**Hand-over after the visit to the rental firm**

They hire out warehouse equipment by the month and want a driverless, laser-guided pallet stacker. Their customers cannot find night-shift drivers. Each unit moves site every few weeks and gets little care. We would build 300 a year, at a middle price.

**Work**
- Carry 1,400 kg, centred 600 mm from the fork face, and stack it with the fork tops at 3,000 mm. Loads may sit 100 mm off centre sideways.
- EUR pallets (EN 13698-1), entered from the 800 mm end: two openings 227.5 mm wide and 100 mm high, with 145 mm between them. Pallets stand as close as 50 mm side by side.
- Travel at 1.5 m/s empty and 1.2 m/s laden. Full lift with the rated load within 30 s.
- Work 10 hours on a charge, at six full-height put-aways an hour, 50 m each way. Recharge unattended within 3 hours.

**Site**
- Dry indoor concrete, 5 to 40 °C, with steps and hollows up to 4 mm and falls up to 1%.
- Doors are 2,300 mm high. Keep the truck under 1,100 mm wide and 1,900 mm long, turning within a 1,400 mm radius.
- Tail lifts limit it to 850 kg with battery.
- People walk in the same aisles. It must meet ISO 3691-4 and detect people in both directions of travel.

**Upkeep**
- Two fitters with hand tools, a jack and a trolley must be able to change any wheel, the battery or an outer cover at the customer's site.

**Our means**
We have machining, sheet-metal work, welding and coating in house. Regular suppliers do castings, forgings, plastics, rubber, springs, gears, hydraulics, wiring and electronics.

---

**Carrying 1,400 kg with an 850 kg truck**

The load weighs 1,400 × 9.81 = 13.7 kN. A counterbalanced truck is the first idea. With 1,150 mm forks, a 1,900 mm length leaves 750 mm of body. Even with all its mass at the far end, it needs 1,400 × 600 / 750 = 1,120 kg. That breaks the mass limit.

So legs must run under the load. Legs outside the pallet would give a wide, stable track, but they cannot enter a 50 mm gap between pallets. I put them inside the pallet openings, with the forks nesting over them. The price is a narrow track, 390 mm between roller centres.

The load rollers' rocker pivots stand 1,170 mm behind the nose and the load centre 1,175 mm, so the rollers take practically the whole load. With the truck's own share, each of the four carries about 4 kN, or 5.7 kN on the heavier side with the load 100 mm off centre.

**Fitting legs and forks into 100 mm**

The fork tops lie at 90 mm when lowered. Under the 6 mm skin an 80 mm roller has 4 mm of room. Two rollers share each rocker, so both keep touching on a step. The forks are 180 mm wide, 570 mm over both, with 210 mm between them, which suits the pallet.

Solid hook-on forks would be easy to replace but could not cover the legs. Each fork is therefore a bent S355 channel, with two 20 mm plates forming its root. At the face, four plates 70 mm deep see 13.7 kN × 600 mm / (4 × 16,300 mm³) = 126 MPa. Where their full depth ends, 425 mm out, the channel alone sees about 112 MPa with the load spread over 1,200 mm. A load 100 mm off centre puts 76% on one fork and raises these to about 190 and 170 MPa. Yield is 345 MPa for the 20 mm plates and 355 MPa for the channel.

**Three metres through a 2.3 m door**

A single-stage mast would be over 3 m tall. A three-stage mast adds rails and play for height we do not need. I choose two stages: rams lift the inner mast 1,455 mm, and chains over its sheaves lift the carriage twice that, from 90 to 3,000 mm.

The rams push twice the load and carriage, plus the inner mast: about 30.6 kN. Two 35 mm rods have 1,924 mm² between them, so the pressure is 15.9 MPa. Rods of 32 mm would need 19 MPa, too close to the power pack's 20. There is one ram in front of the rails on each side. A full stroke takes 2.8 litres from a 5 litre tank.

At full height the mast's guide rollers are 373 mm apart. The load acts 763 mm behind the rams, so each roller sees 13.7 × 763 / 373 / 2 = 14 kN, against 30 kN for the mast rollers. A load 100 mm off centre may raise that to 21 kN on one side. The rails are rolled 100 × 40 mm steel channel with 14 mm walls. Deeper rails would lean less but push the load further behind the rocker pivots.

Welded masts never come out exact. Both are jig-welded, straightened and then drilled. Screws set the side rollers, and shims set the top guides, to absorb 2 mm of mast width either way.

**Keeping one driven wheel on the floor**

One steered drive wheel under the nose turns the truck about the load rollers. Two driven wheels would need a second motor and gearbox. A caster each side steadies the nose. Rigid casters would hang the drive wheel over a hollow, so they are sprung: 780 N each and 140 N/mm.

The nose carries about 5.2 kN, which leaves the drive wheel 3.6 kN on a flat floor and 2.5 kN in a 4 mm hollow. At a friction of 0.5 that pulls 1.2 kN. Rolling laden up a 1% fall needs 0.03 × 2,140 × 9.81 = 630 N, or 72 N m at the 230 mm wheel. The motor gives 5.66 × 22.07 × 0.92 = 115 N m.

A motor that turned with the wheel would drag heavy cables through 220°. Mine stands still on the steering axis, and only the gearbox and wheel turn below it, on a slewing bearing. Scrubbing the tyre at standstill on a grippy floor takes about 0.7 × 3,600 N × 75 mm / 4 = 47 N m. The 1.27 N m servo gives about 225 N m through 40:1 and a 5:1 gear pair, and turns the wheel at 90°/s.

**Seeing people past the load**

A safety scanner stands at each nose corner. A third looks back between the legs, 103 mm above the floor, over the lowered forks. A contact bumper runs round the nose. The navigation lidar hangs from the mast, above the hood. Scanners, speed, steering angle and fork height feed a safety controller, which cuts power and closes a spring-applied brake.

When a load or the carriage hides the rear field, the truck creeps forks first at 0.3 m/s.

**Making 300 a year, and mending them on site**

The frame, mast and carriage are cut, bent and welded, which needs jigs but no patterns. Nose cover and hood are 3 mm ABS, vacuum-formed over single-sided tools and so drafted. Matched steel moulds that size are hard to repay at this volume. The console and lenses are small and detailed enough to mould. Drives, power pack, battery and sensors are bought.

On the wheel's outer side, the base plate is open to 135 mm from the steering axis. With the nose jacked up, the wheel slides off its five studs and drops out. The battery slides forward on acetal runners once nose cover, kick strip, plugs and four rear screws are out. Roller pairs lift out when their pivot pin is drawn. Each support roller comes off with its bracket, on two screws from above, and each caster downward, on four.

**Cables, hoses and order of assembly**

Mast cables climb the far rail, and an energy chain takes one of them on to the carriage. Steel conduits protect the leads to the fork tips. Each ram's hose ends on a burst valve.

The welded frame comes first, then load rollers, floor scanners and their leads, because mast and battery later hide these. Drive unit, rams and the lift with its carriage follow. Then come power pack, battery, electrics, casters, support rollers and covers.

**Check against the brief**

- *Load and lift:* for 1,400 kg at 3,000 mm, oil pressure and static fork stresses hold on the sums above. To be tested: the forks' inner corners, where stress peaks above those sums, the smaller top rollers, and the rails' tracks, which see 0.418 × √(14,000 × 206,000 / (22.8 × 35.75)) = 790 MPa of contact pressure, or about 970 MPa with the load off centre, and may bed in. Before release, the tracks' hardness, the top rollers' rating at 21 kN and the fatigue of the fork welds have to be worked out.
- *Pallets and 50 mm gaps:* met; the forks' 570 mm fit the 600 mm over both openings, and 10 mm is free above the lowered forks.
- *Speed:* met nose first on straight runs with low forks, at 1.5 m/s empty and 1.2 m/s laden, and forks first with the fork tops at 250 mm. Empty, the motor's 2,750 rpm give 2,750 / 22.07 / 60 × π × 0.23 = 1.5 m/s; 1.2 m/s takes 2,200 rpm, under its rated 2,560. Missed forks first whenever the rear field is hidden.
- *Detecting people:* provided nose first. Forks first, the truck travels with the fork tops at 250 mm: the pallet's underside, at 250 − 100 = 150 mm, then clears the scanner's plane at 103 mm, which also frees the full speed. Missed forks first while load or carriage hides the rear scanner, and on the way up to a standing pallet; only creep speed protects people then. Seeing past load and carriage takes a further safety sensor, which isn't in the model yet; until it is, this miss and that of speed stay open. Up to a standing pallet, a field that shortens with the gap has to be worked out and tested; the model doesn't have it.
- *Lift time:* 2,910 mm at 112 mm/s takes 26 s of the 30 allowed; met by calculation.
- *Size:* 1,725 × 989 × 2,076 mm against 1,900 × 1,100 × 2,300 mm, met. The bumper's corner sweeps a 1,248 mm radius, within 1,400 mm, met.
- *Mass:* about 740 kg against 850 kg, met.
- *Ten hours:* lifting at 145 W, driving at about 80 W and electronics at up to 155 W average 380 W, or 3.8 of the battery's 4.6 kWh; to be tested.
- *Recharge:* 180 Ah / 74 A = 2.4 h before the current tapers; to be tested.
- *Floor steps:* the casters follow them, moving 5 mm each way. Rolling over a 4 mm step laden is to be tested. Starting from rest against one is missed: two load rollers need 2 × 4 kN × 17.4 / 36 = 3.9 kN, and the drive wheel grips with about 1.8 kN. The controller would have to back off and roll at the step, a routine still to be written and tested: at 0.3 m/s the truck brings ½ × 2,140 × 0.3² = 96 J, and the climb takes 2 × 4 kN × 4 mm = 32 J.
- *Temperature and ISO 3691-4:* to be tested. A fan moves air through the body.
- *Site repairs:* met for wheels, battery and covers. A bent fork means a new carriage, because the forks are welded.
- *Little care between moves:* not shown; intervals for oiling the chains, greasing the top guides and shimming for tyre wear have to be worked out.
- *Price:* not costed; a priced parts list is due before release.

The weakest point is sideways stability. With the load at full height and its own centre 600 mm above the forks, the joint centre of mass is about 2.7 m up and 145 mm inside the tipping line. On its wheels alone it tips at a fall of about 5%, or 3% with the load 100 mm off centre. That covers a 1% floor but leaves little for sudden movement, so high forks also mean creep speed. That is not enough, so a steel support roller under each rear corner of the base plate catches the truck as it starts to lean. Set 8 mm off the floor, and reset by 1 mm shims as the drive tyre wears, it clears a 4 mm step even while the drive wheel stands in a 4 mm hollow. Only with one leg 4 mm lower than the other can it touch, and take weight off that wheel.

Until the support roller touches, the truck leans about 2.5%, which moves the centre of mass 65 mm outward. But the tipping line moves out from 145 to 275 mm, so the truck falls over only at (275 − 65) / 2,700 = 8%, or 5% with the load 100 mm off centre. On the way, the caster on that side meets its stop and may carry 4.9 kN, against a rating of 3.4 kN, so casters rated for that load must replace these before release. A tilt test with the load raised and 100 mm off centre must prove the margin and the casters. The rear view, both past the load and up to a standing pallet, still holds up the truck's release.

The mast may lean about 1.6° at full load and height, an estimate to be measured. That moves the load outward and takes weight off the drive wheel. Braking forks first also unloads that wheel. I expect only about 0.8 m/s² laden. From 1.2 m/s that takes 1.2² / (2 × 0.8) = 0.9 m, so the rear scanner's field is set to its full 4 m, which reaches 2.7 m past the pallet.

design.py (build123d, millimetres) builds the pieces and their assembly, and ends with product, the parts list, where each made piece names the folder of its shop programs. Its other words: bodies: what moves as one, the first standing still; joins: how the copies of a body hold; joints: a tree, each at 0 in the pose drawn; stops: copies that meet at the end of a range; couples: gears, screws, belts and cables; rolls: how it runs on the floor; springs: their two ends; cables: drawn only; order: each copy with the way it comes from, and how far; show: about six seconds of the product at work; along: threaded on before the wire is fixed; carries: the load of its use; yearly: how many are made in a year; spec: the ratings, loads, sizes and flows of such a product; drives: what moves each axis; tools: tool points with their payload; unit: two parts of one bought reducer or screw; harnesses: wires and cables with their ends, holds and runs, cut to length. Part 1 of 6:

FILE: design.py
"""Driverless laser-guided pallet stacker, 1,400 kg to 3,000 mm. x runs from the bumper's nose to the fork tips."""

from math import acos, cos, degrees, pi, radians, sin, sqrt, tan

from build123d import *


SIDES = (-1, 1)

# Lift
STROKE = 1455  # of the rams; the forks go twice as far
MAST_UP = 125
FORK_UP = 2 * MAST_UP

# Base rim and chassis
WIDTH = 989
BUMPER_T, RIM_R, RIM_END, BUMPER_LEAD_Y, BUMPER_JOINT_X = 12, 75, 440, -190, 200
BASE_Z, BASE_T = 56, 20
FLOOR_Z = BASE_Z + BASE_T
SKIRT_X, SKIRT_Y, SKIRT_T, SKIRT_R, SKIRT_ANGLE = 35, 320, 4, 12, 52
DECK_Z, DECK_T = 132, 10
DECK_TOP = DECK_Z + DECK_T
DECK_HOLE_X, DECK_HOLE_Y = 88, 180
SIDE_X, SIDE_Y, SIDE_T = 142, 408, 8
SIDE_OUT = SIDE_Y + SIDE_T
WING_X = SKIRT_X + (SIDE_Y - SKIRT_Y) * tan(radians(SKIRT_ANGLE))
BULKHEAD_X, BULKHEAD_T, WAIST_Z = 370, 12, 580
BULKHEAD_BACK = BULKHEAD_X + BULKHEAD_T
BACK_X, BACK_T = 288, 4
BAY_Y, BAY_T, BAY_X, LEDGE_Y, LEDGE_T = 150, 10, 62, 130, 12
GROMMET_D, BACK_GROMMETS, BULKHEAD_GROMMET = 30, [(-110, 897), (250, 897)], (-30, 545)
FAN_X, FAN_Y, FAN_Z, FAN_PITCH, FAN_T, TAB_T = 150, -350, 370, 71.5, 4, 6
FAN_SCREWS = [(194, FAN_Z + side * 34) for side in SIDES]
KICK_SCREW_Y, KICK_SCREW_Z = BAY_Y + BAY_T / 2, 158
KICK_VENT_Y, KICK_VENT_Z, KICK_VENT_PITCH, KICK_VENTS = 60, 155, 20, 7

# Covers
WALL, DRAFT, BOND = 3, 1.5, 0.2
NOSE_X, BODY_Y, BODY_END = 50, 420.2, BACK_X + BACK_T
COVER_Z, SEAM_Z, SEAM, COVER_END = 146, 815, 1.5, 168
HOOD_R, HOOD_DRAFT, SHOULDER_FALL, SHOULDER_R = 135, 1.15, 17, 32
HOOD_X, TOP_Z = NOSE_X + HOOD_R, SEAM_Z + HOOD_R
FACET_X = NOSE_X + 5
# height, half width of the shield, its step, where the corner facet starts, where it meets the side, corner radius
COVER_ROWS = [(COVER_Z, 240, 1, 294, 104, 36), (290, 240, 2, 294, 104, 36), (330, 274, 4, 294, 104, 36),
              (450, 282, 4, 294, 104, 36), (SEAM_Z, 333, 4, 345, 95, 60)]
NOTCH_Y, NOTCH_Z = 255, 173
CONSOLE_Y, POCKET_Y = 225, 140
POCKET_X, POCKET_Z, DESK_SLOPE, DASH_SLOPE, CONSOLE_PULL = 135, 888, 25, 60, 30
HOOD_WINDOW_Y, HOOD_WINDOW_END, WINDOW_R = POCKET_Y + 10, 244, 8
PENDANT_X, PENDANT_Z, START_Y, KEY_Y, DISPLAY_Y = 208, TOP_Z - 12, 62, -105, 20
LENS_Y, LENS_END, LENS_FOOT, LENS_TOE, LENS_T, LENS_LAND = (357, 393), 230, 22, 415, 3, 6
LAMP_R, LAMP_DEPTH, LAMP_PITCH, LAMP_BOARD, BOARD_T = 78, 16, 56, (66, 20), 1.6
LOUVRE_Y, LOUVRE_Z, LOUVRE_R = (302, 388), (166, 442), 12
PLUG_D, PLUG_HOLE, PLUG_UP, PLUG_ROUND = 18, 12, 24, 23  # the plug in the crook of each lens: degrees up the hood and round its corner
LOUVRE_PITCH, LOUVRE_W, BLUE_Z, BLUE_L = 16, 5, 256, 80
PANEL_X, PANEL_TOP, PANEL_R = COVER_END + SEAM, 866, 20
COVER_SCREW_X, COVER_SCREW_Z, HOOD_SCREW_Z = 155, (185, 490, 785), 824
HOOD_SCREW_X, HOOD_SCREW_Y = 270, 180
PANEL_SCREWS = [(x, z) for x in (182, 280) for z in (110, 480, 770)]
SIDE_BUTTON_X, POWER_BUTTON_Z, RESET_Z, SERVICE_Z, SPEAKER_Z = 238, 830, 794, 762, 695
SHOULDER_STOP_X, SHOULDER_STOP_Y = 260, 380
CHARGE_Z, CHARGE_PITCH = 700, 112

# Legs and load rollers
TRACK_Y = 195
LEG_W, LEG_H, LEG_WALL, LEG_R, LEG_END, LEG_TIP = 120, 50, 8, 10, 1058, 1355
LEG_Z = FLOOR_Z - LEG_H
DIAPHRAGM_X, DIAPHRAGM_T, PLUG_WELD_D, PLUG_WELD_Y = 535, 40, 20, 17  # under the rail's rear flange
CHEEK_T, LEG_NOSE_X, LEG_NOSE_Z, LEG_NOSE_T = 12, 1285, 32, 40
ROCKER_X, ROCKER_Z, ROCKER_T, TANDEM = 1170, 46, 10, 52
ROLLER_D, ROLLER_W, ROLLER_HUB_D, AXLE_D, ROLLER_GAP = 80, 70, 58, 20, 2
ROCKER_Y = ROLLER_W / 2 + ROLLER_GAP
BEARING_6204, PRESS = (20, 47, 14), 0.02  # an outer ring's interference
CASTER_X, CASTER_Y, CASTER_D, CASTER_TRAIL = 150, 300, 80, 30
CASTER_H, CASTER_SHIM_T = 128, 2  # working height; two shims, taken out as the drive tyre wears
CASTER_PIVOT_X, CASTER_PIVOT_Z, CASTER_SWING, CASTER_STOP_R = 22, 36, 5.5, 36
CASTER_SPRING_X, CASTER_SPRING_Z, CASTER_SPRING_D, CASTER_WIRE, CASTER_SPRING_L = 18, 82, 36, 6.5, 52  # 57 free, 177 N/mm
CASTER_HOLES = [(x, y) for x in (-30, 30) for y in (-40, 40)]
# Support rollers, off the floor until the truck leans; their shims are taken out as the drive tyre wears
SUPPORT_X, SUPPORT_Y, SUPPORT_GAP, SUPPORT_D, SUPPORT_W, SUPPORT_PIN_D = 400, 452, 8, 34, 33, 12
SUPPORT_L, SUPPORT_B, SUPPORT_WEB, SUPPORT_SHIM_T, SUPPORT_SHIMS = 76, 50, 9, 1, 3
SUPPORT_Z, SUPPORT_TOP = SUPPORT_GAP + SUPPORT_D / 2, BASE_Z - SUPPORT_SHIMS * SUPPORT_SHIM_T
SUPPORT_HOLES = [(side * 28, 0) for side in SIDES]

# Mast; the heights of inner mast and carriage are those with the forks lowered
RAIL_X, RAIL_D, RAIL_W, RAIL_T = 495, 100, 40, 14
RAIL_FRONT, RAIL_BACK = RAIL_X - RAIL_D / 2, RAIL_X + RAIL_D / 2
OUTER_Y, INNER_Y, CARRIAGE_Y = 215, 170, 125
MAST_TOP, RAIL_MITRE = 2076, 30
OUTER_TOP = 2045  # at the middle of the mitre
INNER_Z, INNER_TOP = 84, 1925
BRACE_X, BRACE_T, BRACE_R, BRACE_H, BRACE_Z = 365, 15, 40, 45, (1123, 1276)
TOP_BRACE_END, TOP_BRACE_H = 490, 55
PEG_X, PEG_Y, PEG_D, PEG_L = 375, 190, 12, 36
GUSSET_T = BRACE_T
TRACK_T, TRACK_W, TRACK_Z = 16, 28, 207
MAST_ROLLER, MAST_RACE_W, TOP_ROLLER, SIDE_ROLLER = (40, 71.5, 24), 20, (25, 52, 25), (8, 20, 18)  # bore, diameter, width
TRACK_X = RAIL_FRONT + RAIL_T + 1.5
TOP_ROLLER_X, TOP_ROLLER_Z = TRACK_X + TRACK_T + TOP_ROLLER[1] / 2 + 0.1, 1944
FOOT_ROLLER_Z, CARRIAGE_ROLLER_Z = 116, (116, 454)
# Both masts are welded in jigs and then straightened, until their rails are parallel within 0.8. Their widths may stray by 2 either way:
# screws set the side rollers, and 1 to 9 shims each top cap, to the play at the tightest spot. Mast rollers are picked to suit their channel
STUB_COLLAR, STUB_SPIGOT, TOP_SHIM_T, TOP_SHIMS, SIDE_PLAY = 5, RAIL_T, 0.5, 5, 0.5
STUB_L, GUIDE_REACH = STUB_COLLAR + MAST_ROLLER[2], OUTER_Y - RAIL_T - INNER_Y - SIDE_PLAY
CAP_T = GUIDE_REACH - TOP_SHIMS * TOP_SHIM_T - TOP_ROLLER[2]
BLOCK_L, BLOCK_H, BLOCK_T, BLOCK_R, BLOCK_RISE, BLOCK_PIN_D, COUNTERBORE = 88, 70, 25, 8, 15, TOP_ROLLER[0], (14.5, 9)
BLOCK_HOLES = [(x, BLOCK_RISE + z) for x in (-23, 23) for z in (-20, 20)]
CROSSHEAD_T, BEAM_T = 25, 12
EAR_X, OVERTRAVEL = (532, 550), 8  # the crosshead's ears stop the carriage this far past full lift, its top rollers 33 inside the rails
SHOULDER_Z = INNER_TOP - STROKE - OVERTRAVEL
BEAM_X, BEAM_Z = RAIL_FRONT - BEAM_T, 1790
BEAM_PAD, BEAM_PAD_Y, BEAM_PAD_Z = (36, 65, 15), 121, 1833
KEEPER_X, KEEPER_T, KEEPER_RISE = BEAM_X - 11, 12, 22
CHAIN_Y, CHAIN_R, CHAIN_D, SHEAVE_Z, SHEAVE_W, SHEAVE_D, SHEAVE_GROOVE = 68, 55, 15, 1715, 31, 118, 22
BEARING_3305 = (25, 62, 25.4)
LUG_T, LUG_GAP = 8, 34
ANCHOR_PLATE_T, ANCHOR_PLATE_Y, ANCHOR_PLATE_Z, ANCHOR_PLATE_END = 25, 141, 1286, 429
ANCHOR_TOP = ANCHOR_PLATE_Z + ANCHOR_PLATE_T
ANCHOR_D, ANCHOR_HEAD, ANCHOR_STUD, ANCHOR_RISE, ANCHOR_PIN_Z = 25, 34, 84, 26, 26
ANCHOR_NUT_H, SPLIT_PIN_D, SPLIT_PIN_Z = 14.8, 3.2, 6 - ANCHOR_STUD
ANCHOR_SLOT, ANCHOR_SLOT_PITCH, ANCHOR_PIN_D = (5.2, 16), 7.4, 6  # clevis for leaf chain BL534, ISO 4347
CHAIN_PITCH = 15.875
WIRE_X, WIRE_Y, ENCODER_X, ENCODER_Y, ENCODER_H, ENCODER_HOLES = 512, -94, 470, -69, 56, [(0, -20), (0, 20)]
GRAB_X, GRAB_D, GRAB_BLOCK, GRAB_Z = 440, 16, 25, 520
GRAB_REACH = 130  # leaves a hand's 100 of ISO 13854 between the rail and the passing fork heel
GRAB_Y = -OUTER_Y - BRACE_T - GRAB_REACH
LIMIT_X, LIMIT_Z = TRACK_X + TRACK_T / 2, TRACK_Z + STROKE - 40  # the pump is ramped down from here

# Rams
RAM_X, RAM_Y, BARREL_D, BARREL_BORE, ROD_D, HEAD_D = 412, 175, 50, 40, 35, 60
SHEAVE_X = RAM_X + CHAIN_R
PISTON_Z, PISTON_L, PISTON_FLATS, FOOT_SPIGOT = 230, 30, 36, 8
PORT_Z, PORT_FACE, PORT_DEPTH, RAM_SCREW_Z, RAM_LUG_Y, RAM_LUG_T, RAM_SHIM_T = 160, 27, 14, 195, 127, 8, 1.6
STOP_TUBE = (ROD_D + 0.2, BARREL_BORE - 1, 146)
GLAND_GAP, BLEED_Z, BLEED_FACE = 1, 3.2, HEAD_D / 2 - 0.5
GLAND_Z = PISTON_Z + PISTON_L + STOP_TUBE[2] + STROKE - GLAND_GAP
GLAND_L, GLAND_RIM, GLAND_THREAD, HEAD_SOCKET = 40, 14, 50, 16
O_RING_Z, ROD_SEAL, WIPER = 9, (42, 24, 30), (43, 47, 52)  # grooves: diameter, from, to
O_RING_W, BACKUP_T = 2.8, 1.4  # the O-ring's room, and the back-up ring on its air side
WIPER_MOUTH = 40.5  # open housing of ISO 6195 A: the lip stands out of the gland, ahead of the guide
TEE_Z, TEE_X, TEE_Y = 380, 404, 26

# Carriage and forks
FACE_X, FACE_T, CARRIAGE_TOP = 575, 20, 445
FACE_BACK = FACE_X - FACE_T
FORK_L, FORK_W, FORK_H, FORK_T, FORK_R, FORK_Z = 1150, 180, 70, 6, 14, 90
FORK_TIP, ARM_END, SCARF_L = FACE_X + FORK_L, 1000, 50
TIP_L, TIP_H = 120, 46
HEEL_X, CARRIAGE_T, ROOT_R, CHEEK_TAB_Z = 518, 20, 25, 190
HEEL_OUT = TRACK_Y + FORK_W / 2
FACE_HALF = HEEL_OUT - CARRIAGE_T
YOKE_Z, YOKE_T, FACE_TIE_Y = 120, 20, (205, 75, -75, -205)
PAD_X, PAD_HOLES, HUB_Z = 536, [(0, -8), (0, 8)], 410
FLAP_X, FLAP_Z, FLAP_R, FLAP_W, FLAP_T, FLAP_LUG_T = FACE_X + 8, 213, 7, 66, 2, 8
FLAP_SPRING_Z, FLAP_SENSOR_Z, SPRING_SEAT, SPRING_D, SPRING_WIRE = 185, 158, 6, 10, 1
FLAP_SWING, FLAP_SENSOR_GAP = 5, 1.5  # the flap leans forward until a pallet presses it upright, this near to its switch
FLAP_SLOPE = tan(radians(FLAP_SWING))
SPRING_L = FLAP_X + FLAP_R - FACE_X + SPRING_SEAT + (FLAP_Z - FLAP_SPRING_Z - SPRING_D / 2) * FLAP_SLOPE

# Energy chain, with its fixed and its moving end
DRAG_L, DRAG_PITCH, DRAG_R, DRAG_GRIP, DRAG_STAND = 1680, 20, 45, 10, 28
PAD_Y = OUTER_Y + 2 * DRAG_R
DRAG_X, DRAG_Y, DRAG_Z = 503, (OUTER_Y + DRAG_STAND, PAD_Y + DRAG_STAND), (1760, 300)

# Drive and steering
STEER_X, WHEEL_D, WHEEL_W, WHEEL_RIM_D, WHEEL_WEB, WHEEL_STUD_R, WHEEL_PILOT = 205, 230, 75, 184, 16, 45, 60
AXLE_Z, HUB_Y = WHEEL_D / 2, WHEEL_WEB - WHEEL_W / 2
WHEEL_WAY_Y = -135  # the base plate is open this far, for the wheel to slide off its studs and drop out
MODULE, RING_TEETH, PINION_TEETH, GEAR_Z, GEAR_T, GEAR_BORE, BACKLASH = 2.5, 100, 20, 262, 20, 90, 0.1
PINION_AT, PINION_ANGLE = MODULE * (RING_TEETH + PINION_TEETH) / 2, 62.5 * 360 / RING_TEETH
PINION_X, PINION_Y = PINION_AT * cos(radians(PINION_ANGLE)), PINION_AT * sin(radians(PINION_ANGLE))
PINION_Z, PINION_T, PINION_BORE, KEY_W, KEY_X, KEY_L, KEYWAY = GEAR_Z - 2, 26, 22, 6, 10.5, 22, 13.8
SLEW_BORE, SLEW_D, SLEW_SEAT, SLEW_SPIGOT = 96, 220, 2, 4  # a recess in the drive plate centres the outer ring, the gear's spigot the inner
SLEW_Z, SLEW_H, SLEW_STEP, SLEW_IN_R, SLEW_OUT_R = GEAR_Z + GEAR_T + SLEW_SEAT, 27, 3, 60, 98
DRIVE_Z, DRIVE_T = SLEW_Z + SLEW_H + SLEW_STEP - SLEW_SEAT, 12
DRIVE_TOP = DRIVE_Z + DRIVE_T
DRIVE_HOLE_X, DRIVE_HOLE_Y = (-50, 58, 110), 142
MOTOR_D, MOTOR_L, MOTOR_PILOT, MOTOR_BOLT_R, MOTOR_EAR, BRAKE_BOLT_R, BRAKE_L = 160, 190, 100, 96, 12, 56, 50
REDUCER_L, REDUCER_BOLT_R, REDUCER_FLANGE, REDUCER_NOSE_D, REDUCER_NOSE_L = 88, 47, 12, 64, 36  # the nose holds its output bearings, close to the pinion
SERVO_L, SERVO_BOLT_R, SERVO_PILOT, SERVO_FLANGE, SERVO_SHAFT = 118, 35, 50, 8, 14
# The reducer's input ends in a slit clamping hub; its screw is reached through a port that faces the nose
CLAMP_D, CLAMP_W, CLAMP_Z, CLAMP_SLIT, CLAMP_PLAY, CLAMP_ROOM = 38, 14, REDUCER_L - 13, 1.5, 0.02, 42
CLAMP_SCREW_X, CLAMP_SCREW_Y, CLAMP_PORT, CLAMP_PLUG_L, ADAPTER_HALF = -6, 12, 10, 8, 31
DRIVE_RATIO, REDUCER_RATIO = 22.07, 40
LAY_Y, LAY_Z, LAY_T, INPUT_GEAR_D, LAY_CASE_D = 77, 237, 10, 40, 124
HELICAL_RATIO = (2 * LAY_Y - INPUT_GEAR_D) / INPUT_GEAR_D
ZERO_SWITCH, ZERO_CAM = (-83, 83), (-82, 82)
# The steering encoder has a pinion of its own, the mirror image of the servo's in place and teeth
ANGLE_NOSE, ANGLE_SHAFT, ANGLE_FLAT, ANGLE_H, ANGLE_BOLT_R = (20, 28), (10, 26), 4, 42, 25
ANGLE_PINION_T, ANGLE_HUB, ANGLE_SCREW_Z = 12, (22, 24), 18

# Power pack and battery
PUMP_X, PUMP_Y, PUMP_Z, PUMP_PITCH = BULKHEAD_X - 73, -284, TEE_Z, 82
FILLER, FILLER_D, FILLER_Z = (-38, 90), 30, -32  # on the tank's inner front corner, with 190 free over it for dipstick and funnel
# The battery's case of 26 l fills its bay. Eight cells of 54 x 174 x 207 lie on edge in two tiers, 216 wide and 350 high; its management stands in front of them
BATTERY_Y, BATTERY, BATTERY_BEVEL, BATTERY_STEP = 290, (304, 230, 415), (48, 120), (68, 160, 300)
BATTERY_X = BULKHEAD_X - BATTERY[0] / 2
RUNNER_X, RUNNER_Y, RUNNER_W, RUNNER_T, RUNNER_SCREWS = (-100, 144), 80, 24, 5, [(-80, 0), (124, 0)]
BATTERY_Z = DECK_TOP + RUNNER_T
BATTERY_SCREWS, BATTERY_THREAD, BATTERY_BOSS = [(y, z) for y in (-30, 85) for z in (70, 360)], 16, 5

# Sensors
SENSOR_L = 45
# The corner scanners stand diagonally, their blind quarters toward the body; past the skirt's corners their views meet over the bumper
LIDAR_X, LIDAR_Y, LIDAR_PITCH, LIDAR_TURN = 46, 425, 44, 135
LIDAR_HOLES = [(s * LIDAR_PITCH / 2, 0) for s in SIDES]
CORNERS = [Pos(LIDAR_X, s * LIDAR_Y) * Rot(0, 0, s * LIDAR_TURN - 90) for s in SIDES]
ROOF_T, ROOF_HALF, ROOF_ROOT_Y = 3, 34, 305
REAR_LIDAR_X, CROSS_PLATE_Z, CROSS_PLATE_T = 488, 36, 8
# The rear scanner's plane lies at 103, over legs, load rollers and lowered forks, and under an arch in the face plate
LIDAR_STAND, SCAN_ARCH_Z, YOKE_BAY = (60, 20, 25), 116, 36
FLAP_L = FLAP_Z - SCAN_ARCH_Z
SHELF_Z, SHELF_X, SHELF_Y, BRACKET_T = 1262, 200, 60, 4
BRACKET_X = BRACE_X - BRACKET_T
NAV_X, BEACON_X, HORN_Y, HORN_Z, HORN_PITCH = 238, 277, -98, 1210, 36
NAV_HOLES, BEACON_HOLES = [(x, s * y) for x, y in ((-25, 25), (10, 38)) for s in SIDES], [(18, s * 12) for s in SIDES]
BRACKET_GROMMET = (-6, 1230)
CAMERA_TILT, CAMERA_UP, CAMERA_PITCH = 35, 26, 76
BRACKET_HOLES = [(s * 80, z + dz) for s in SIDES for z, dz in zip(BRACE_Z, (22, 22))]
RADIO_Y, RADIO_Z, RADIO_PITCH = 283, 1954, 50

# Electrical plate: each unit's y, z, width and height
PLATE_T, PLATE_Y, PLATE_Z, EAR_T = 6, 396, (592, 866), 5
PLATE_X = BACK_X - PLATE_T
PLATE_SCREWS = [(y, z) for y in (-383, 66, 383) for z in (660, 845)]
UNITS = {"Controller": (-275, 690, 171, 118), "Steering drive": (-105, 660, 140, 100), "Safety controller": (14, 670, 84, 120),
         "Traction inverter": (155, 672, 155, 120), "Main contactor": (278, 680, 64, 110), "Main fuse": (342, 685, 40, 130),
         "Converter": (150, 828, 124, 62), "Fuse block": (280, 828, 104, 56)}
BOARD_Y, BOARD_Z, BOARD, SPACER_L = -70, 795, (230, 100), 10
BOARD_HOLES = [(x, y) for x in (-110, 0, 110) for y in (-45, 45)]
LOOM_X, LOOM_Y, LOOM_T, LOOM_W, POWER_RAIL_Z, SIGNAL_RAIL_Z = 149, 368, 4, 20, 603, 778
LOOM_SCREW_Y, TIE_SLOT_Y, TIE_PITCH = LOOM_Y + 17, 296, 16

# Load
PALLET_X, PALLET_L, PALLET_W, PALLET_DECK, CAGE_H = 603, 690, 1000, 14, 556
PALLET_OPENING = 100  # as EN 13698-1


# ---------------------------------------------------------------- Features that many pieces share

CUT = Mode.SUBTRACT
ON = (Align.CENTER, Align.CENTER, Align.MIN)
X, Y, Z = Vector(1, 0, 0), Vector(0, 1, 0), Vector(0, 0, 1)
CLEAR = {3: 3.4, 4: 4.5, 5: 5.5, 6: 6.6, 8: 9, 10: 11, 12: 13.5, 16: 17.5}  # ISO 273, medium
SUNK_M4 = 9.6  # countersink for ISO 10642


def outline(*corners):
    """A sketch through corners (x, y) or (x, y, radius)."""
    with BuildSketch() as sketch:
        Polygon(*[corner[:2] for corner in corners], align=None)
        for x, y, *radius in corners:
            if radius and radius[0]:
                fillet(sketch.vertices().sort_by_distance((x, y, 0))[0], radius[0])
    return sketch.sketch


def both_y(*half):
    """Corners, and their mirror images in y."""
    return [*half, *[(x, -y, *r) for x, y, *r in reversed(half)]]


def both_x(*half):
    """Corners, and their mirror images in x."""
    return [*half, *[(-x, y, *r) for x, y, *r in reversed(half)]]


def inset(path, by):
    """The open path of corners that runs parallel to this one, on its right."""
    ways = [(Vector(b[:2]) - Vector(a[:2])).normalized() for a, b in zip(path, path[1:])]
    moved = []
    for (x, y, *radius), a, b in zip(path, ways[:1] + ways, ways + ways[-1:]):
        shift = (a + b).cross(Z) * (by / (1 + a.dot(b)))
        moved.append((x + shift.X, y + shift.Y, *[r + (by if a.cross(b).Z > 0 else -by) for r in radius]))
    return moved


def strip(path, thickness):
    """The section of a bent sheet or bar that lies on the right of the path."""
    return outline(*path, *reversed(inset(path, thickness)))


def ring_of(radius, count, start=0):
    return [(radius * cos(radians(start + 360 * k / count)), radius * sin(radians(start + 360 * k / count))) for k in range(count)]


def corners_of(along_x, along_y, x=0, y=0):
    return [(x + a * along_x / 2, y + b * along_y / 2) for a in SIDES for b in SIDES]


def block(x0, x1, y0, y1, z0, z1, radius=0, mode=Mode.ADD):
    """A pad or pocket between two corners, its upright edges rounded."""
    sketch = outline((x0, y0, radius), (x1, y0, radius), (x1, y1, radius), (x0, y1, radius))
    extrude(Plane.XY.offset(z0) * sketch, z1 - z0, dir=Z, mode=mode)


def boss(d, length, start=(0, 0, 0), way=Z, mode=Mode.ADD):
    """A round boss or bore from a point along a direction."""
    with Locations(Plane(start, z_dir=way)):
        Cylinder(d / 2, length, align=ON, mode=mode)


def holes(d, spots, z0=-30, z1=60):
    """Holes along z."""
    with Locations(*[(x, y, z0) for x, y in spots]):
        Cylinder(d / 2, z1 - z0, align=ON, mode=CUT)


def hexagon(across_flats, z0, z1, mode=Mode.ADD):
    extrude(Plane.XY.offset(z0) * outline(*ring_of(across_flats / sqrt(3), 6)), z1 - z0, dir=Z, mode=mode)


def half_section(*corners):
    """The half section of a round piece about z, through corners (diameter, z) or (diameter, z, chamfer)."""
    spots = [Vector(c[0] / 2, c[1]) for c in corners]
    path = []
    for k, (corner, spot) in enumerate(zip(corners, spots)):
        beside = (spots[k - 1], spots[(k + 1) % len(spots)])
        path += [spot + (other - spot).normalized() * corner[2] for other in beside] if len(corner) > 2 else [spot]
    return Plane.XZ * outline(*[(p.X, p.Y) for p in path])


def gear_outline(teeth):
    """Involute teeth of 20 degrees, the first one on +x."""
    pitch = MODULE * teeth / 2
    base, root, tip = pitch * cos(radians(20)), pitch - 1.25 * MODULE, pitch + MODULE

    def flank(k, side, r):
        roll = acos(min(base / r, 1))
        half = (pi * MODULE / 2 - BACKLASH) / (2 * pitch) + tan(radians(20)) - radians(20) - tan(roll) + roll
        return r * cos(2 * pi * k / teeth + side * half), r * sin(2 * pi * k / teeth + side * half)

    with BuildLine() as tooth:
        for side in SIDES:
            ThreePointArc(*[flank(0, side, r) for r in (max(base, root), pitch, tip)])
            if root < base:
                Line(flank(0, side, root), flank(0, side, base))
        Line(flank(0, -1, tip), flank(0, 1, tip))
        Line(flank(0, 1, root), flank(1, -1, root))
    return Face(Wire([edge.rotate(Axis.Z, 360 * k / teeth) for k in range(teeth) for edge in tooth.edges()]))


# ---------------------------------------------------------------- Covers

def flank_y(x, z=SEAM_Z):
    return BODY_Y - (HOOD_X - x) * tan(radians(DRAFT)) - (z - SEAM_Z) * tan(radians(HOOD_DRAFT))


def skin_path(row, end, depth=0, rebate=False, angle=0):
    """The body's outside in plan, or that far under it, from the near side round the nose to the far side.
    At an angle round the hood's radius, the shoulders fall away."""
    _, shield, step, facet, corner, radius = row
    c, s = cos(radians(angle)), sin(radians(angle))
    fall = SHOULDER_FALL * s ** 2
    corner_y, end_y = (flank_y(HOOD_X - (HOOD_X - x) * c, SEAM_Z + (HOOD_X - x) * s) for x in (corner + fall, end))
    half = [(NOSE_X + WALL, CONSOLE_Y + 1), (NOSE_X, CONSOLE_Y + 11)] if rebate else []
    half += [(NOSE_X + fall, shield), (NOSE_X + step + fall, shield + 8), (FACET_X + fall, facet),
             (corner + fall, corner_y, radius * c ** 2 + SHOULDER_R * s ** 2), (end, end_y)]
    _, *path, _ = inset([*[(x, -y, *r) for x, y, *r in reversed(half)], *half], depth)
    return [(end, depth / cos(radians(DRAFT)) - end_y), *path, (end, end_y - depth / cos(radians(DRAFT)))]


def hood_path(depth, angle):
    return skin_path(COVER_ROWS[-1], HOOD_X - 10, depth, True, angle)


def hood_arch(depth):
    """The hood's section across the robot, as corners (y, z)."""
    return [(y, SEAM_Z + HOOD_X - x, *r) for x, y, *r in hood_path(depth, 90)]


def facet_plane(row, side, y, z, depth=0):
    """A plane on a corner facet: x across the facet, z out of the body."""
    along = Vector(row[4] - FACET_X, side * (flank_y(row[4]) - row[3])).normalized()
    out = Z.cross(along) * side
    origin = Vector(FACET_X, side * row[3], z) + along * ((y - row[3]) / abs(along.Y)) - out * depth
    return Plane(origin, x_dir=along * -side, z_dir=out)


def nose_body(depth, end):
    """The solid inside the nose cover's skin, or that far under it."""
    with BuildPart() as body:
        loft([Plane.XY.offset(row[0]) * outline(*skin_path(row, end, depth)) for row in COVER_ROWS], ruled=True)
    return body.part


HOOD_AXIS = Axis((HOOD_X, 0, SEAM_Z), Y)


def over_the_top(section, end=BODY_END):
    """A section in plan, carried from the seam round the hood's radius and back along the top."""
    start = Plane.XY.offset(SEAM_Z) * section
    with BuildPart() as body:
        revolve(start.faces(), HOOD_AXIS, 90)
        extrude(start.rotate(HOOD_AXIS, 90), end - HOOD_X, dir=X)
    return body.part


def hood_layer(outer, inner=None, end=BODY_END):
    """What lies between two depths under the hood's skin, or all that lies under one."""
    sections = []
    for angle in range(0, 91, 10):
        back = [] if inner is None else reversed(hood_path(inner, angle))
        sections.append((Plane.XY.offset(SEAM_Z) * outline(*hood_path(outer, angle), *back)).rotate(HOOD_AXIS, angle))
    with BuildPart() as layer:
        loft(sections)
        extrude(sections[-1], end - HOOD_X, dir=X)
    return layer.part


def louvre_window(side):
    (y0, y1), (z0, z1) = LOUVRE_Y, LOUVRE_Z
    return outline(*[(side * y, z, LOUVRE_R) for y, z in ((y0, z0), (y1, z0), (y1, z1), (y0 + 10, z1))])


def nose_notch():
    return outline(*both_x((NOTCH_Y + 12, COVER_Z - 20), (NOTCH_Y, NOTCH_Z, 6)))


def panel_opening():
    return outline((COVER_END, SEAM_Z - 20), (BODY_END + 20, SEAM_Z - 20), (BODY_END + 20, PANEL_TOP + SEAM),
                   (COVER_END, PANEL_TOP + SEAM, PANEL_R + SEAM))


def make_nose_cover():
    with BuildPart() as cover:
        add(nose_body(0, COVER_END))
        add(nose_body(WALL, COVER_END + 1), mode=CUT)
        split(bisect_by=Plane.XY.offset(SEAM_Z - SEAM), keep=Keep.BOTTOM)
        for opening in (louvre_window(-1), louvre_window(1), nose_notch()):
            extrude(Plane.YZ * opening, COVER_END, dir=X, mode=CUT)
        for z in COVER_SCREW_Z:
            boss(CLEAR[5], WIDTH, (COVER_SCREW_X, -WIDTH / 2, z), Y, CUT)
    return cover.part


def make_hood():
    with BuildPart() as hood:
        add(hood_layer(0, WALL))
        block(0, HOOD_WINDOW_END, -HOOD_WINDOW_Y, HOOD_WINDOW_Y, SEAM_Z - 1, TOP_Z, WINDOW_R, CUT)
        for side in SIDES:
            block(0, LENS_END - LENS_LAND, side * (LENS_Y[0] + LENS_LAND), side * (LENS_Y[1] - LENS_LAND),
                  SEAM_Z - 1, TOP_Z, WINDOW_R, CUT)
            seat = shoulder_plane(side, SHOULDER_STOP_X)
            boss(22.5, 10, seat.origin + seat.z_dir, -seat.z_dir, CUT)
            seat = plug_plane(side)
            boss(PLUG_HOLE, 10, seat.origin + seat.z_dir, -seat.z_dir, CUT)
        extrude(Plane.XZ * panel_opening(), WIDTH, both=True, mode=CUT)
        boss(CLEAR[5], WIDTH, (COVER_SCREW_X, -WIDTH / 2, HOOD_SCREW_Z), Y, CUT)
        holes(CLEAR[5], [(HOOD_SCREW_X, side * HOOD_SCREW_Y) for side in SIDES], SEAM_Z, TOP_Z)
    return hood.part


def shoulder_plane(side, x):
    """A plane on the sloping shoulder of the hood: x along the robot, z out of the body."""
    high, low = (Vector(x, side * corner[0], corner[1]) for corner in hood_arch(0)[-3:-1])
    down = (low - high).normalized()
    return Plane(high + down * ((SHOULDER_STOP_Y - abs(high.Y)) / abs(down.Y)), x_dir=X, z_dir=X.cross(down) * side)


def plug_plane(side):
    """A plane on the hood's rounded corner, z out of the body."""
    out = Vector(-sin(radians(PLUG_ROUND)), side * cos(radians(PLUG_ROUND)))
    spots = []
    for angle in (PLUG_UP - 1, PLUG_UP, PLUG_UP + 1):
        corner = max(outline(*hood_path(0, angle)).edges().filter_by(GeomType.CIRCLE), key=lambda edge: side * edge.arc_center.Y)
        spots.append(HOOD_AXIS.position + (corner.arc_center + out * corner.radius - X * HOOD_X).rotate(Axis.Y, angle))
    up = (spots[2] - spots[0]).normalized()
    return Plane(spots[1], x_dir=up, z_dir=up.cross(out.rotate(Axis.Y, PLUG_UP)).cross(up))


def pocket_plane(slope, y):
    """A plane in the middle of the console's desk or dash, z outward."""
    up = Vector(cos(radians(slope)), 0, sin(radians(slope)))
    return Plane(Vector(POCKET_X, y, POCKET_Z) + up * (36 if slope == DASH_SLOPE else -38), x_dir=-Y, z_dir=up.cross(Y))


CONSOLE_DRAW = Vector(-sin(radians(CONSOLE_PULL)), 0, cos(radians(CONSOLE_PULL)))
CONSOLE_HOLES = [(pocket_plane(DESK_SLOPE, 0), 22.5), *[(pocket_plane(DESK_SLOPE, side * START_Y), 16.5) for side in SIDES],
                 (pocket_plane(DASH_SLOPE, KEY_Y), 22.5), (Plane((PENDANT_X, 0, PENDANT_Z)), 16.5),
                 *[(Plane((HOOD_SCREW_X, side * HOOD_SCREW_Y, TOP_Z)), CLEAR[5]) for side in SIDES]]


def console_hollows(wall):
    """The control pocket and the well of the pendant's socket, with so much wall round them."""
    reach, half, lean = 110, POCKET_Y + wall, tan(radians(CONSOLE_PULL + 3))
    path = [(POCKET_X - reach * cos(radians(DESK_SLOPE)), POCKET_Z - reach * sin(radians(DESK_SLOPE))), (POCKET_X, POCKET_Z, 6),
            (POCKET_X + reach * cos(radians(DASH_SLOPE)), POCKET_Z + reach * sin(radians(DASH_SLOPE)))]
    cheeks = outline(*both_x(*[(half + up * tan(radians(3)), up) for up in (-20, 220)]))
    with BuildPart() as hollows:
        extrude(Plane.XZ * outline(*inset(path, wall), (0, TOP_Z + 40)), CONSOLE_Y, both=True)
        extrude(Plane((POCKET_X, 0, POCKET_Z), Y, Y.cross(CONSOLE_DRAW)) * cheeks, 2 * reach, both=True, mode=Mode.INTERSECT)
        with Locations((PENDANT_X, 0, PENDANT_Z - wall)):
            Cone(15 + wall / 2, 15 + wall / 2 + 16 * lean, 16, align=ON)
    return hollows.part


def console_moulding():
    dash = pocket_plane(DASH_SLOPE, DISPLAY_Y)
    window = Plane(dash.origin - dash.z_dir * (WALL / 2) - CONSOLE_DRAW * 13, -Y, CONSOLE_DRAW)
    with BuildPart() as console:
        add(console_hollows(WALL))
        add(over_the_top(outline(*both_y((NOSE_X + 1, CONSOLE_Y), (HOOD_X, CONSOLE_Y)))), mode=Mode.INTERSECT)
        add(over_the_top(outline(*both_y((NOSE_X, CONSOLE_Y), (NOSE_X + WALL, CONSOLE_Y)))))
        add(console_hollows(0), mode=CUT)
        loft([window.offset(up) * outline(*both_x((60.5 + flare, -17.5 - flare), (60.5 + flare, 17.5 + flare))) for up, flare in ((0, 0), (26, 0.9))], mode=CUT)
    return console.part


def make_console():
    with BuildPart() as console:
        add(console_moulding())
        for plane, d in CONSOLE_HOLES:
            with Locations(plane):
                Cylinder(d / 2, 3 * WALL, mode=CUT)
    return console.part


def upper_lamp_plane(side):
    """The top of the lamp board under a shoulder lens."""
    out = Vector(-1, 0, 1).normalized()
    return Plane(Vector(HOOD_X, side * sum(LENS_Y) / 2, SEAM_Z) + out * LAMP_R, x_dir=(1, 0, 1), z_dir=out)


def louvre_plane(side, depth):
    return facet_plane(COVER_ROWS[0], side, sum(LOUVRE_Y) / 2, BLUE_Z, depth)


def make_far_lens():
    lamp, lean = upper_lamp_plane(1), tan(radians(1))
    posts = [lamp.from_local_coords((side * LAMP_PITCH / 2, 0)) for side in SIDES]
    with BuildPart() as lens:
        for post in posts:
            with Locations(Plane(post, z_dir=lamp.z_dir)):
                Cone(2.6, 3, 40, align=ON)
        add(hood_layer(-LENS_T / 2), mode=Mode.INTERSECT)
        add(hood_layer(-LENS_T, -BOND, LENS_END))
        hook = outline((LENS_Y[0] - 1, SEAM_Z), (LENS_TOE, SEAM_Z), (LENS_TOE - lean * LENS_FOOT, SEAM_Z + LENS_FOOT), (LENS_Y[1] + 1, SEAM_Z + LENS_FOOT, 6),
                       (LENS_Y[1] - 1, TOP_Z), (LENS_Y[0] + 1, TOP_Z))
        extrude(Plane.YZ * hook, BODY_END, dir=X, mode=Mode.INTERSECT)
        for post in posts:
            boss(2.3, 10, post, lamp.z_dir, CUT)
    return lens.part


def make_near_lens():
    with BuildPart() as lens:
        mirror(make_far_lens(), Plane.XZ)
    return lens.part


def make_louvre_panel():
    with BuildPart() as panel:
        block(-51, 51, LOUVRE_Z[0] - 10 - BLUE_Z, LOUVRE_Z[1] + 7 - BLUE_Z, 0, WALL, 6)
        with BuildSketch():
            for k in range(10):
                with Locations((0, 30 + k * LOUVRE_PITCH)):
                    SlotOverall(76 - k, LOUVRE_W)
            with Locations(*[(0, -26 - k * LOUVRE_PITCH) for k in range(4)]):
                SlotOverall(66, LOUVRE_W)
            RectangleRounded(70, 14, 4)
        extrude(amount=WALL, mode=CUT)
    return panel.part


def make_blue_lens():
    post_l = LAMP_DEPTH - WALL - BOND
    with BuildPart() as lens:
        extrude(outline(*both_x((BLUE_L / 2, -11, 5), (BLUE_L / 2, 11, 5))), 3.5, dir=Z, taper=1)
        for side in SIDES:
            with Locations((side * LAMP_PITCH / 2, 0, -post_l)):
                Cone(2.9, 3.1, post_l, align=ON)
                Cone(1.2, 1.05, post_l, align=ON, mode=CUT)
    return lens.part


def side_panel_blank():
    end = BODY_END - SEAM
    extrude(outline((PANEL_X, FLOOR_Z + 8, 2), (end, FLOOR_Z + 8, 2), (end, PANEL_TOP, 2), (PANEL_X, PANEL_TOP, PANEL_R)), WALL)
    holes(CLEAR[5], PANEL_SCREWS)


def make_switch_panel():
    with BuildPart() as panel:
        side_panel_blank()
        holes(22.5, [(SIDE_BUTTON_X, POWER_BUTTON_Z)])
        holes(16.5, [(SIDE_BUTTON_X, RESET_Z), (SIDE_BUTTON_X, SERVICE_Z)])
        with Locations((SIDE_BUTTON_X, SPEAKER_Z)):
            holes(4.5, [(0, 0), *ring_of(9, 6), *ring_of(18, 12)])
    return panel.part


def make_charge_panel():
    with BuildPart() as panel:
        side_panel_blank()
        block(SIDE_BUTTON_X - 21, SIDE_BUTTON_X + 21, CHARGE_Z - 45, CHARGE_Z + 45, 0, WALL, 4, CUT)
        holes(CLEAR[4], [(SIDE_BUTTON_X, CHARGE_Z + side * CHARGE_PITCH / 2) for side in SIDES])
    return panel.part


# ---------------------------------------------------------------- Chassis: plates lie on z = 0, drawn from the nose and the floor

RIM = [(RIM_END, -WIDTH / 2), (0, -WIDTH / 2, RIM_R), (0, WIDTH / 2, RIM_R), (RIM_END, WIDTH / 2)]


def make_base_plate():
    legs = TRACK_Y + LEG_W / 2
    with BuildPart() as plate:
        extrude(outline(*inset(RIM, BUMPER_T), *both_y((RIM_END, legs), (BULKHEAD_BACK, legs))), BASE_T)
        holes(286, [(STEER_X, 0)])
        block(STEER_X - WHEEL_D / 2 - 5, STEER_X + WHEEL_D / 2 + 5, WHEEL_WAY_Y, 0, 0, BASE_T, 10, CUT)
        holes(168, [(CASTER_X, side * CASTER_Y) for side in SIDES])
        holes(CLEAR[8], [(SUPPORT_X + x, side * SUPPORT_Y + y) for side in SIDES for x, y in SUPPORT_HOLES])
        with Locations(*CORNERS):
            holes(CLEAR[4], LIDAR_HOLES)
    return plate.part


def make_skirt():
    path = [(WING_X, -SIDE_Y), (SKIRT_X, -SKIRT_Y, SKIRT_R), (SKIRT_X, SKIRT_Y, SKIRT_R), (WING_X, SIDE_Y)]
    with BuildPart() as skirt:
        extrude(strip(path, SKIRT_T), DECK_Z - FLOOR_Z)
        for side in SIDES:  # ways for the lidars' leads
            with Locations(Pos(SKIRT_X, side * SKIRT_Y) * Rot(0, 0, side * (90 - SKIRT_ANGLE)) * Pos(42, 0)):
                Box(40, 4 * SKIRT_T, 48, mode=CUT)
        block(0, SKIRT_X + SKIRT_T, BUMPER_LEAD_Y - 8, BUMPER_LEAD_Y + 8, 0, 12, mode=CUT)
        for y, z in ((95, 38), (25, 24)):
            boss(12, SKIRT_T, (SKIRT_X, y, z), X, CUT)
    return skirt.part


def make_deck():
    bay = BAY_Y + BAY_T
    with BuildPart() as deck:
        extrude(outline(*both_y((SKIRT_X, SKIRT_Y, SKIRT_R), (WING_X, SIDE_Y), (BULKHEAD_X, SIDE_Y), (BULKHEAD_X, bay), (BAY_X, bay))), DECK_T)
        holes(8, [(CASTER_X + x, side * CASTER_Y + y) for side in SIDES for x, y in CASTER_HOLES])
        holes(4, [(BATTERY_X + x, BATTERY_Y + side * RUNNER_Y) for side in SIDES for x, _ in RUNNER_SCREWS])
        holes(GROMMET_D, [(DECK_HOLE_X, side * DECK_HOLE_Y) for side in SIDES])
    return deck.part


def make_scanner_roof():  # carries the deck on over a corner scanner, and guards it
    front, back, out = LIDAR_X - ROOF_HALF, LIDAR_X + ROOF_HALF, LIDAR_Y + ROOF_HALF
    with BuildPart() as roof:
        extrude(outline((SKIRT_X, ROOF_ROOT_Y), (front, LIDAR_Y - ROOF_HALF, 40), (front, out, 22), (back, out, 22),
                        (back + 34, SIDE_Y - 48, 20), (SKIRT_X + 20, ROOF_ROOT_Y, 6)), ROOF_T, dir=Z)
    return roof.part


def make_battery_runner():  # the battery slides out on two, clear of the grommet
    with BuildPart() as runner:
        block(*RUNNER_X, -RUNNER_W / 2, RUNNER_W / 2, 0, RUNNER_T, 8)
        with Locations(*[(x, y, RUNNER_T) for x, y in RUNNER_SCREWS]):
            CounterSinkHole(CLEAR[4] / 2, SUNK_M4 / 2, RUNNER_T, 90)
    return runner.part


def make_kick_strip():
    with BuildPart() as kick:
        block(-NOTCH_Y - 20, NOTCH_Y + 20, DECK_TOP, NOTCH_Z + 10, 0, SKIRT_T)
        holes(CLEAR[5], [(side * KICK_SCREW_Y, KICK_SCREW_Z) for side in SIDES])
        with BuildSketch():
            with Locations((KICK_VENT_Y, KICK_VENT_Z)), GridLocations(KICK_VENT_PITCH, 0, KICK_VENTS, 1):
                SlotOverall(16, 6, rotation=90)
        extrude(amount=SKIRT_T, mode=CUT)
    return kick.part


def make_bulkhead():
    with BuildPart() as plate:
        block(-SIDE_Y, SIDE_Y, FLOOR_Z, WAIST_Z - BACK_T, 0, BULKHEAD_T)
        holes(CLEAR[10], [(PUMP_Y + side * PUMP_PITCH / 2, PUMP_Z) for side in SIDES])
        holes(CLEAR[8], [(BATTERY_Y + y, BATTERY_Z + z) for y, z in BATTERY_SCREWS])
        holes(16.5, [(0, TEE_Z)])
        holes(GROMMET_D, [BULKHEAD_GROMMET])
        holes(CLEAR[8], [(side * RAM_Y, RAM_SCREW_Z) for side in SIDES])
    return plate.part


def make_side_plate():
    crown = HOOD_X - SIDE_X
    with BuildPart() as plate:
        extrude(outline((SIDE_X, FLOOR_Z), (414, FLOOR_Z), (414, 245, 50), (392, 283, 50), (384, WAIST_Z, 2), (BODY_END, WAIST_Z),
                        (BODY_END, SEAM_Z + crown), (HOOD_X - 10, SEAM_Z + crown, 10), (SIDE_X, SEAM_Z, 10)), SIDE_T)
        block(SIDE_BUTTON_X - 38, SIDE_BUTTON_X + 31, 630, POWER_BUTTON_Z + 18, 0, SIDE_T, 8, CUT)
        holes(5, [*PANEL_SCREWS, *FAN_SCREWS, *[(COVER_SCREW_X, z) for z in (*COVER_SCREW_Z, HOOD_SCREW_Z)]])
    return plate.part


def make_bay_wall():
    with BuildPart() as wall:
        block(BAY_X, BULKHEAD_X, FLOOR_Z, DRIVE_Z - LEDGE_T, 0, BAY_T)
        block(STEER_X - 60, STEER_X + 60, DECK_TOP + 15, DECK_TOP + 105, 0, BAY_T, 25, CUT)  # window for checking the tyre
        boss(5, 10, (BAY_X, KICK_SCREW_Z, BAY_T / 2), X, CUT)
    return wall.part


def make_drive_ledge():
    with BuildPart() as ledge:
        block(BAY_X - STEER_X, BULKHEAD_X - STEER_X, LEDGE_Y, BAY_Y + BAY_T, 0, LEDGE_T)
        holes(LAY_CASE_D + 4, [(0, LAY_Y)])
        holes(REDUCER_NOSE_D + 6, [(PINION_X, -PINION_Y)])
        holes(10, [(x, DRIVE_HOLE_Y) for x in DRIVE_HOLE_X])
    return ledge.part


def make_back_wall():
    with BuildPart() as wall:
        extrude(Plane.XZ * strip([(BULKHEAD_BACK, WAIST_Z - BACK_T), (BACK_X, WAIST_Z - BACK_T, 2 * BACK_T), (BACK_X, TOP_Z)], BACK_T), SIDE_Y, both=True)
        extrude(Plane.YZ * outline(*hood_arch(WALL + SEAM), (BODY_Y, 0), (-BODY_Y, 0)), RIM_END, dir=X, mode=Mode.INTERSECT)
        for d, spots in ((4, PLATE_SCREWS), (GROMMET_D, BACK_GROMMETS)):
            for y, z in spots:
                boss(d, BACK_T, (BACK_X, y, z), X, CUT)
    return wall.part


def make_hood_ledge():
    with BuildPart() as ledge:
        block(HOOD_SCREW_X - 14, BACK_X, -HOOD_SCREW_Y - 25, HOOD_SCREW_Y + 25, 0, TAB_T)
        holes(5, [(HOOD_SCREW_X, side * HOOD_SCREW_Y) for side in SIDES])
    return ledge.part


def fan_slots(deep):
    with BuildSketch() as slots:
        for y in range(-33, 34, 11):
            with Locations((0, y)):
                SlotOverall(2 * round(sqrt(38 ** 2 - y ** 2)), 7)
    extrude(slots.sketch, deep, both=True, mode=CUT)

def make_fan_bracket():
    wall = -SIDE_Y - FAN_Y
    with BuildPart() as bracket:
        extrude(Plane.XZ * strip([(44, 0), (wall, 0, 2 * FAN_T), (wall, 56)], FAN_T), 46, both=True)
        fan_slots(FAN_T)
        holes(4, corners_of(FAN_PITCH, FAN_PITCH))  # 80 mm fan
        for x, z in FAN_SCREWS:
            boss(CLEAR[5], FAN_T, (wall, z - FAN_Z, x - FAN_X), X, CUT)
    return bracket.part


def make_mast_gusset():
    with BuildPart() as gusset:
        block(BULKHEAD_BACK, RAIL_BACK - 4, FLOOR_Z, WAIST_Z - BACK_T, 0, GUSSET_T)
    return gusset.part


# ---------------------------------------------------------------- Legs and load rollers

def make_leg():
    with BuildPart() as leg:
        with BuildSketch(Plane.YZ):
            RectangleRounded(LEG_W, LEG_H, LEG_R)
            RectangleRounded(LEG_W - 2 * LEG_WALL, LEG_H - 2 * LEG_WALL, LEG_R - LEG_WALL, mode=CUT)
        extrude(amount=LEG_END - BULKHEAD_BACK)
        boss(PLUG_WELD_D, LEG_W, (DIAPHRAGM_X - BULKHEAD_BACK, -LEG_W / 2, 0), Y, CUT)  # plug welds, filled flush
        holes(PLUG_WELD_D, [(DIAPHRAGM_X - BULKHEAD_BACK, side * PLUG_WELD_Y) for side in SIDES], 0)
    return leg.part


def make_leg_diaphragm():  # takes the mast's foot load into the leg's side walls
    y, z = LEG_W / 2 - LEG_WALL, LEG_H / 2 - LEG_WALL
    with BuildPart() as diaphragm:
        block(-y, y, -z, z, 0, DIAPHRAGM_T, 4)
    return diaphragm.part


def make_leg_cap():
    with BuildPart() as cap:
        block(-LEG_W / 2, LEG_W / 2, -LEG_H / 2, LEG_H / 2, 0, CHEEK_T, 2)
        holes(14, [(0, 0)])  # vent
    return cap.part


def make_leg_cheek():
    root = LEG_END + CHEEK_T
    with BuildPart() as cheek:
        with BuildSketch():
            add(outline((root, LEG_Z), (1215, LEG_Z), (LEG_NOSE_X, LEG_NOSE_Z), (LEG_NOSE_X, LEG_NOSE_Z + LEG_NOSE_T), (1245, FLOOR_Z), (root, FLOOR_Z)))
            with Locations((1228, 51)):
                SlotOverall(68, 17, rotation=5, mode=CUT)
        extrude(amount=CHEEK_T)
        holes(AXLE_D, [(ROCKER_X, ROCKER_Z)])
        boss(6, ROCKER_Z - LEG_Z, (ROCKER_X, LEG_Z, CHEEK_T / 2), Y, CUT)  # set screw
    return cheek.part


def make_leg_nose():
    with BuildPart() as nose:
        extrude(outline(*both_y((0, LEG_W / 2), (15, LEG_W / 2, 30), (LEG_TIP - LEG_NOSE_X, 36, 34))), LEG_NOSE_T)
    return nose.part


def make_cross_plate():
    with BuildPart() as plate:
        block(-45, 10, LEG_W / 2 - TRACK_Y, TRACK_Y - LEG_W / 2, 0, CROSS_PLATE_T)
        holes(CLEAR[4], [(0, side * LIDAR_PITCH / 2) for side in SIDES])
        holes(CLEAR[5], [(ENCODER_X - REAR_LIDAR_X + x, ENCODER_Y + y) for x, y in ENCODER_HOLES])
    return plate.part


def make_lidar_stand():
    with BuildPart() as stand:
        Box(*LIDAR_STAND, align=ON)
        holes(CLEAR[4], LIDAR_HOLES)
    return stand.part


def make_caster_shim():
    with BuildPart() as shim:
        block(-41, 41, -51, 51, 0, CASTER_SHIM_T, 9)
        holes(CLEAR[8], CASTER_HOLES)
    return shim.part


def make_support_bracket():  # its top is at z = 0
    half, low = SUPPORT_L / 2, -39
    with BuildPart() as bracket:
        extrude(Plane.XZ * outline(*both_x((half, 0), (half, -SUPPORT_WEB), (14, low))), SUPPORT_B / 2, both=True)
        block(-half, half, -(SUPPORT_W + 1) / 2, (SUPPORT_W + 1) / 2, low - 1, -SUPPORT_WEB, mode=CUT)
        boss(SUPPORT_PIN_D, SUPPORT_B, (0, -SUPPORT_B / 2, SUPPORT_Z - SUPPORT_TOP), Y, CUT)
        holes(8, SUPPORT_HOLES)
    return bracket.part


def make_support_roller():
    bore = SUPPORT_PIN_D + 0.2
    return turned((bore, 0), (SUPPORT_D, 0, 2), (SUPPORT_D, SUPPORT_W, 2), (bore, SUPPORT_W))


def make_support_shim():
    with BuildPart() as plate:
        block(-SUPPORT_L / 2, SUPPORT_L / 2, -SUPPORT_B / 2, SUPPORT_B / 2, 0, SUPPORT_SHIM_T)
        holes(CLEAR[8], SUPPORT_HOLES)
    return plate.part


def make_rocker():
    drop, rim = ROCKER_Z - ROLLER_D / 2, 20
    with BuildPart() as rocker:
        block(-TANDEM - rim, TANDEM + rim, -drop - rim, rim, 0, ROCKER_T, rim)
        holes(AXLE_D, [(0, 0), (-TANDEM, -drop), (TANDEM, -drop)])
        for side in SIDES:  # set screws
            boss(5, rim + 1, (side * TANDEM, -drop, ROCKER_T / 2), X * side, CUT)
    return rocker.part


def turned(*corners):
    with BuildPart() as piece:
        revolve(half_section(*corners).faces(), Axis.Z)
    return piece.part


def sleeve(bore, d, length):
    return turned((bore, 0), (d, 0), (d, length, 0.3), (bore, length))


AXLE_L, AXLE_FIT, PIVOT_FIT = 2 * (ROCKER_Y + ROCKER_T), AXLE_D - 0.02, AXLE_D - 0.06
ROLLER_SPACER, SHEAVE_SPACER = (20.2, 28, ROLLER_GAP), (25.5, 34, (LUG_GAP - BEARING_3305[2]) / 2 - 0.05)
ROLLER_BORE, WHEEL_CUP, ROLLER_EDGE, WHEEL_EDGE = 41, 160, 2, 4


def make_roller_axle():
    return turned((0, 0), (AXLE_FIT, 0, 1), (AXLE_FIT, AXLE_L, 1), (0, AXLE_L))


def make_rocker_pivot():
    return turned((0, 0), (PIVOT_FIT, 0, 1), (PIVOT_FIT, LEG_W, 1), (0, LEG_W))


def make_roller_spacer():
    return sleeve(*ROLLER_SPACER)


def make_roller_hub():  # seats for two 6204 bearings
    seat, deep = BEARING_6204[1] - PRESS, BEARING_6204[2]
    return turned((seat, 0, 0.5), (ROLLER_HUB_D, 0), (ROLLER_HUB_D, ROLLER_W), (seat, ROLLER_W, 0.5), (seat, ROLLER_W - deep),
                  (ROLLER_BORE, ROLLER_W - deep), (ROLLER_BORE, deep), (seat, deep))


def make_roller_tyre():  # cured onto its blasted and primed hub
    return turned((ROLLER_HUB_D, 0), (ROLLER_D, 0, ROLLER_EDGE), (ROLLER_D, ROLLER_W, ROLLER_EDGE), (ROLLER_HUB_D, ROLLER_W))
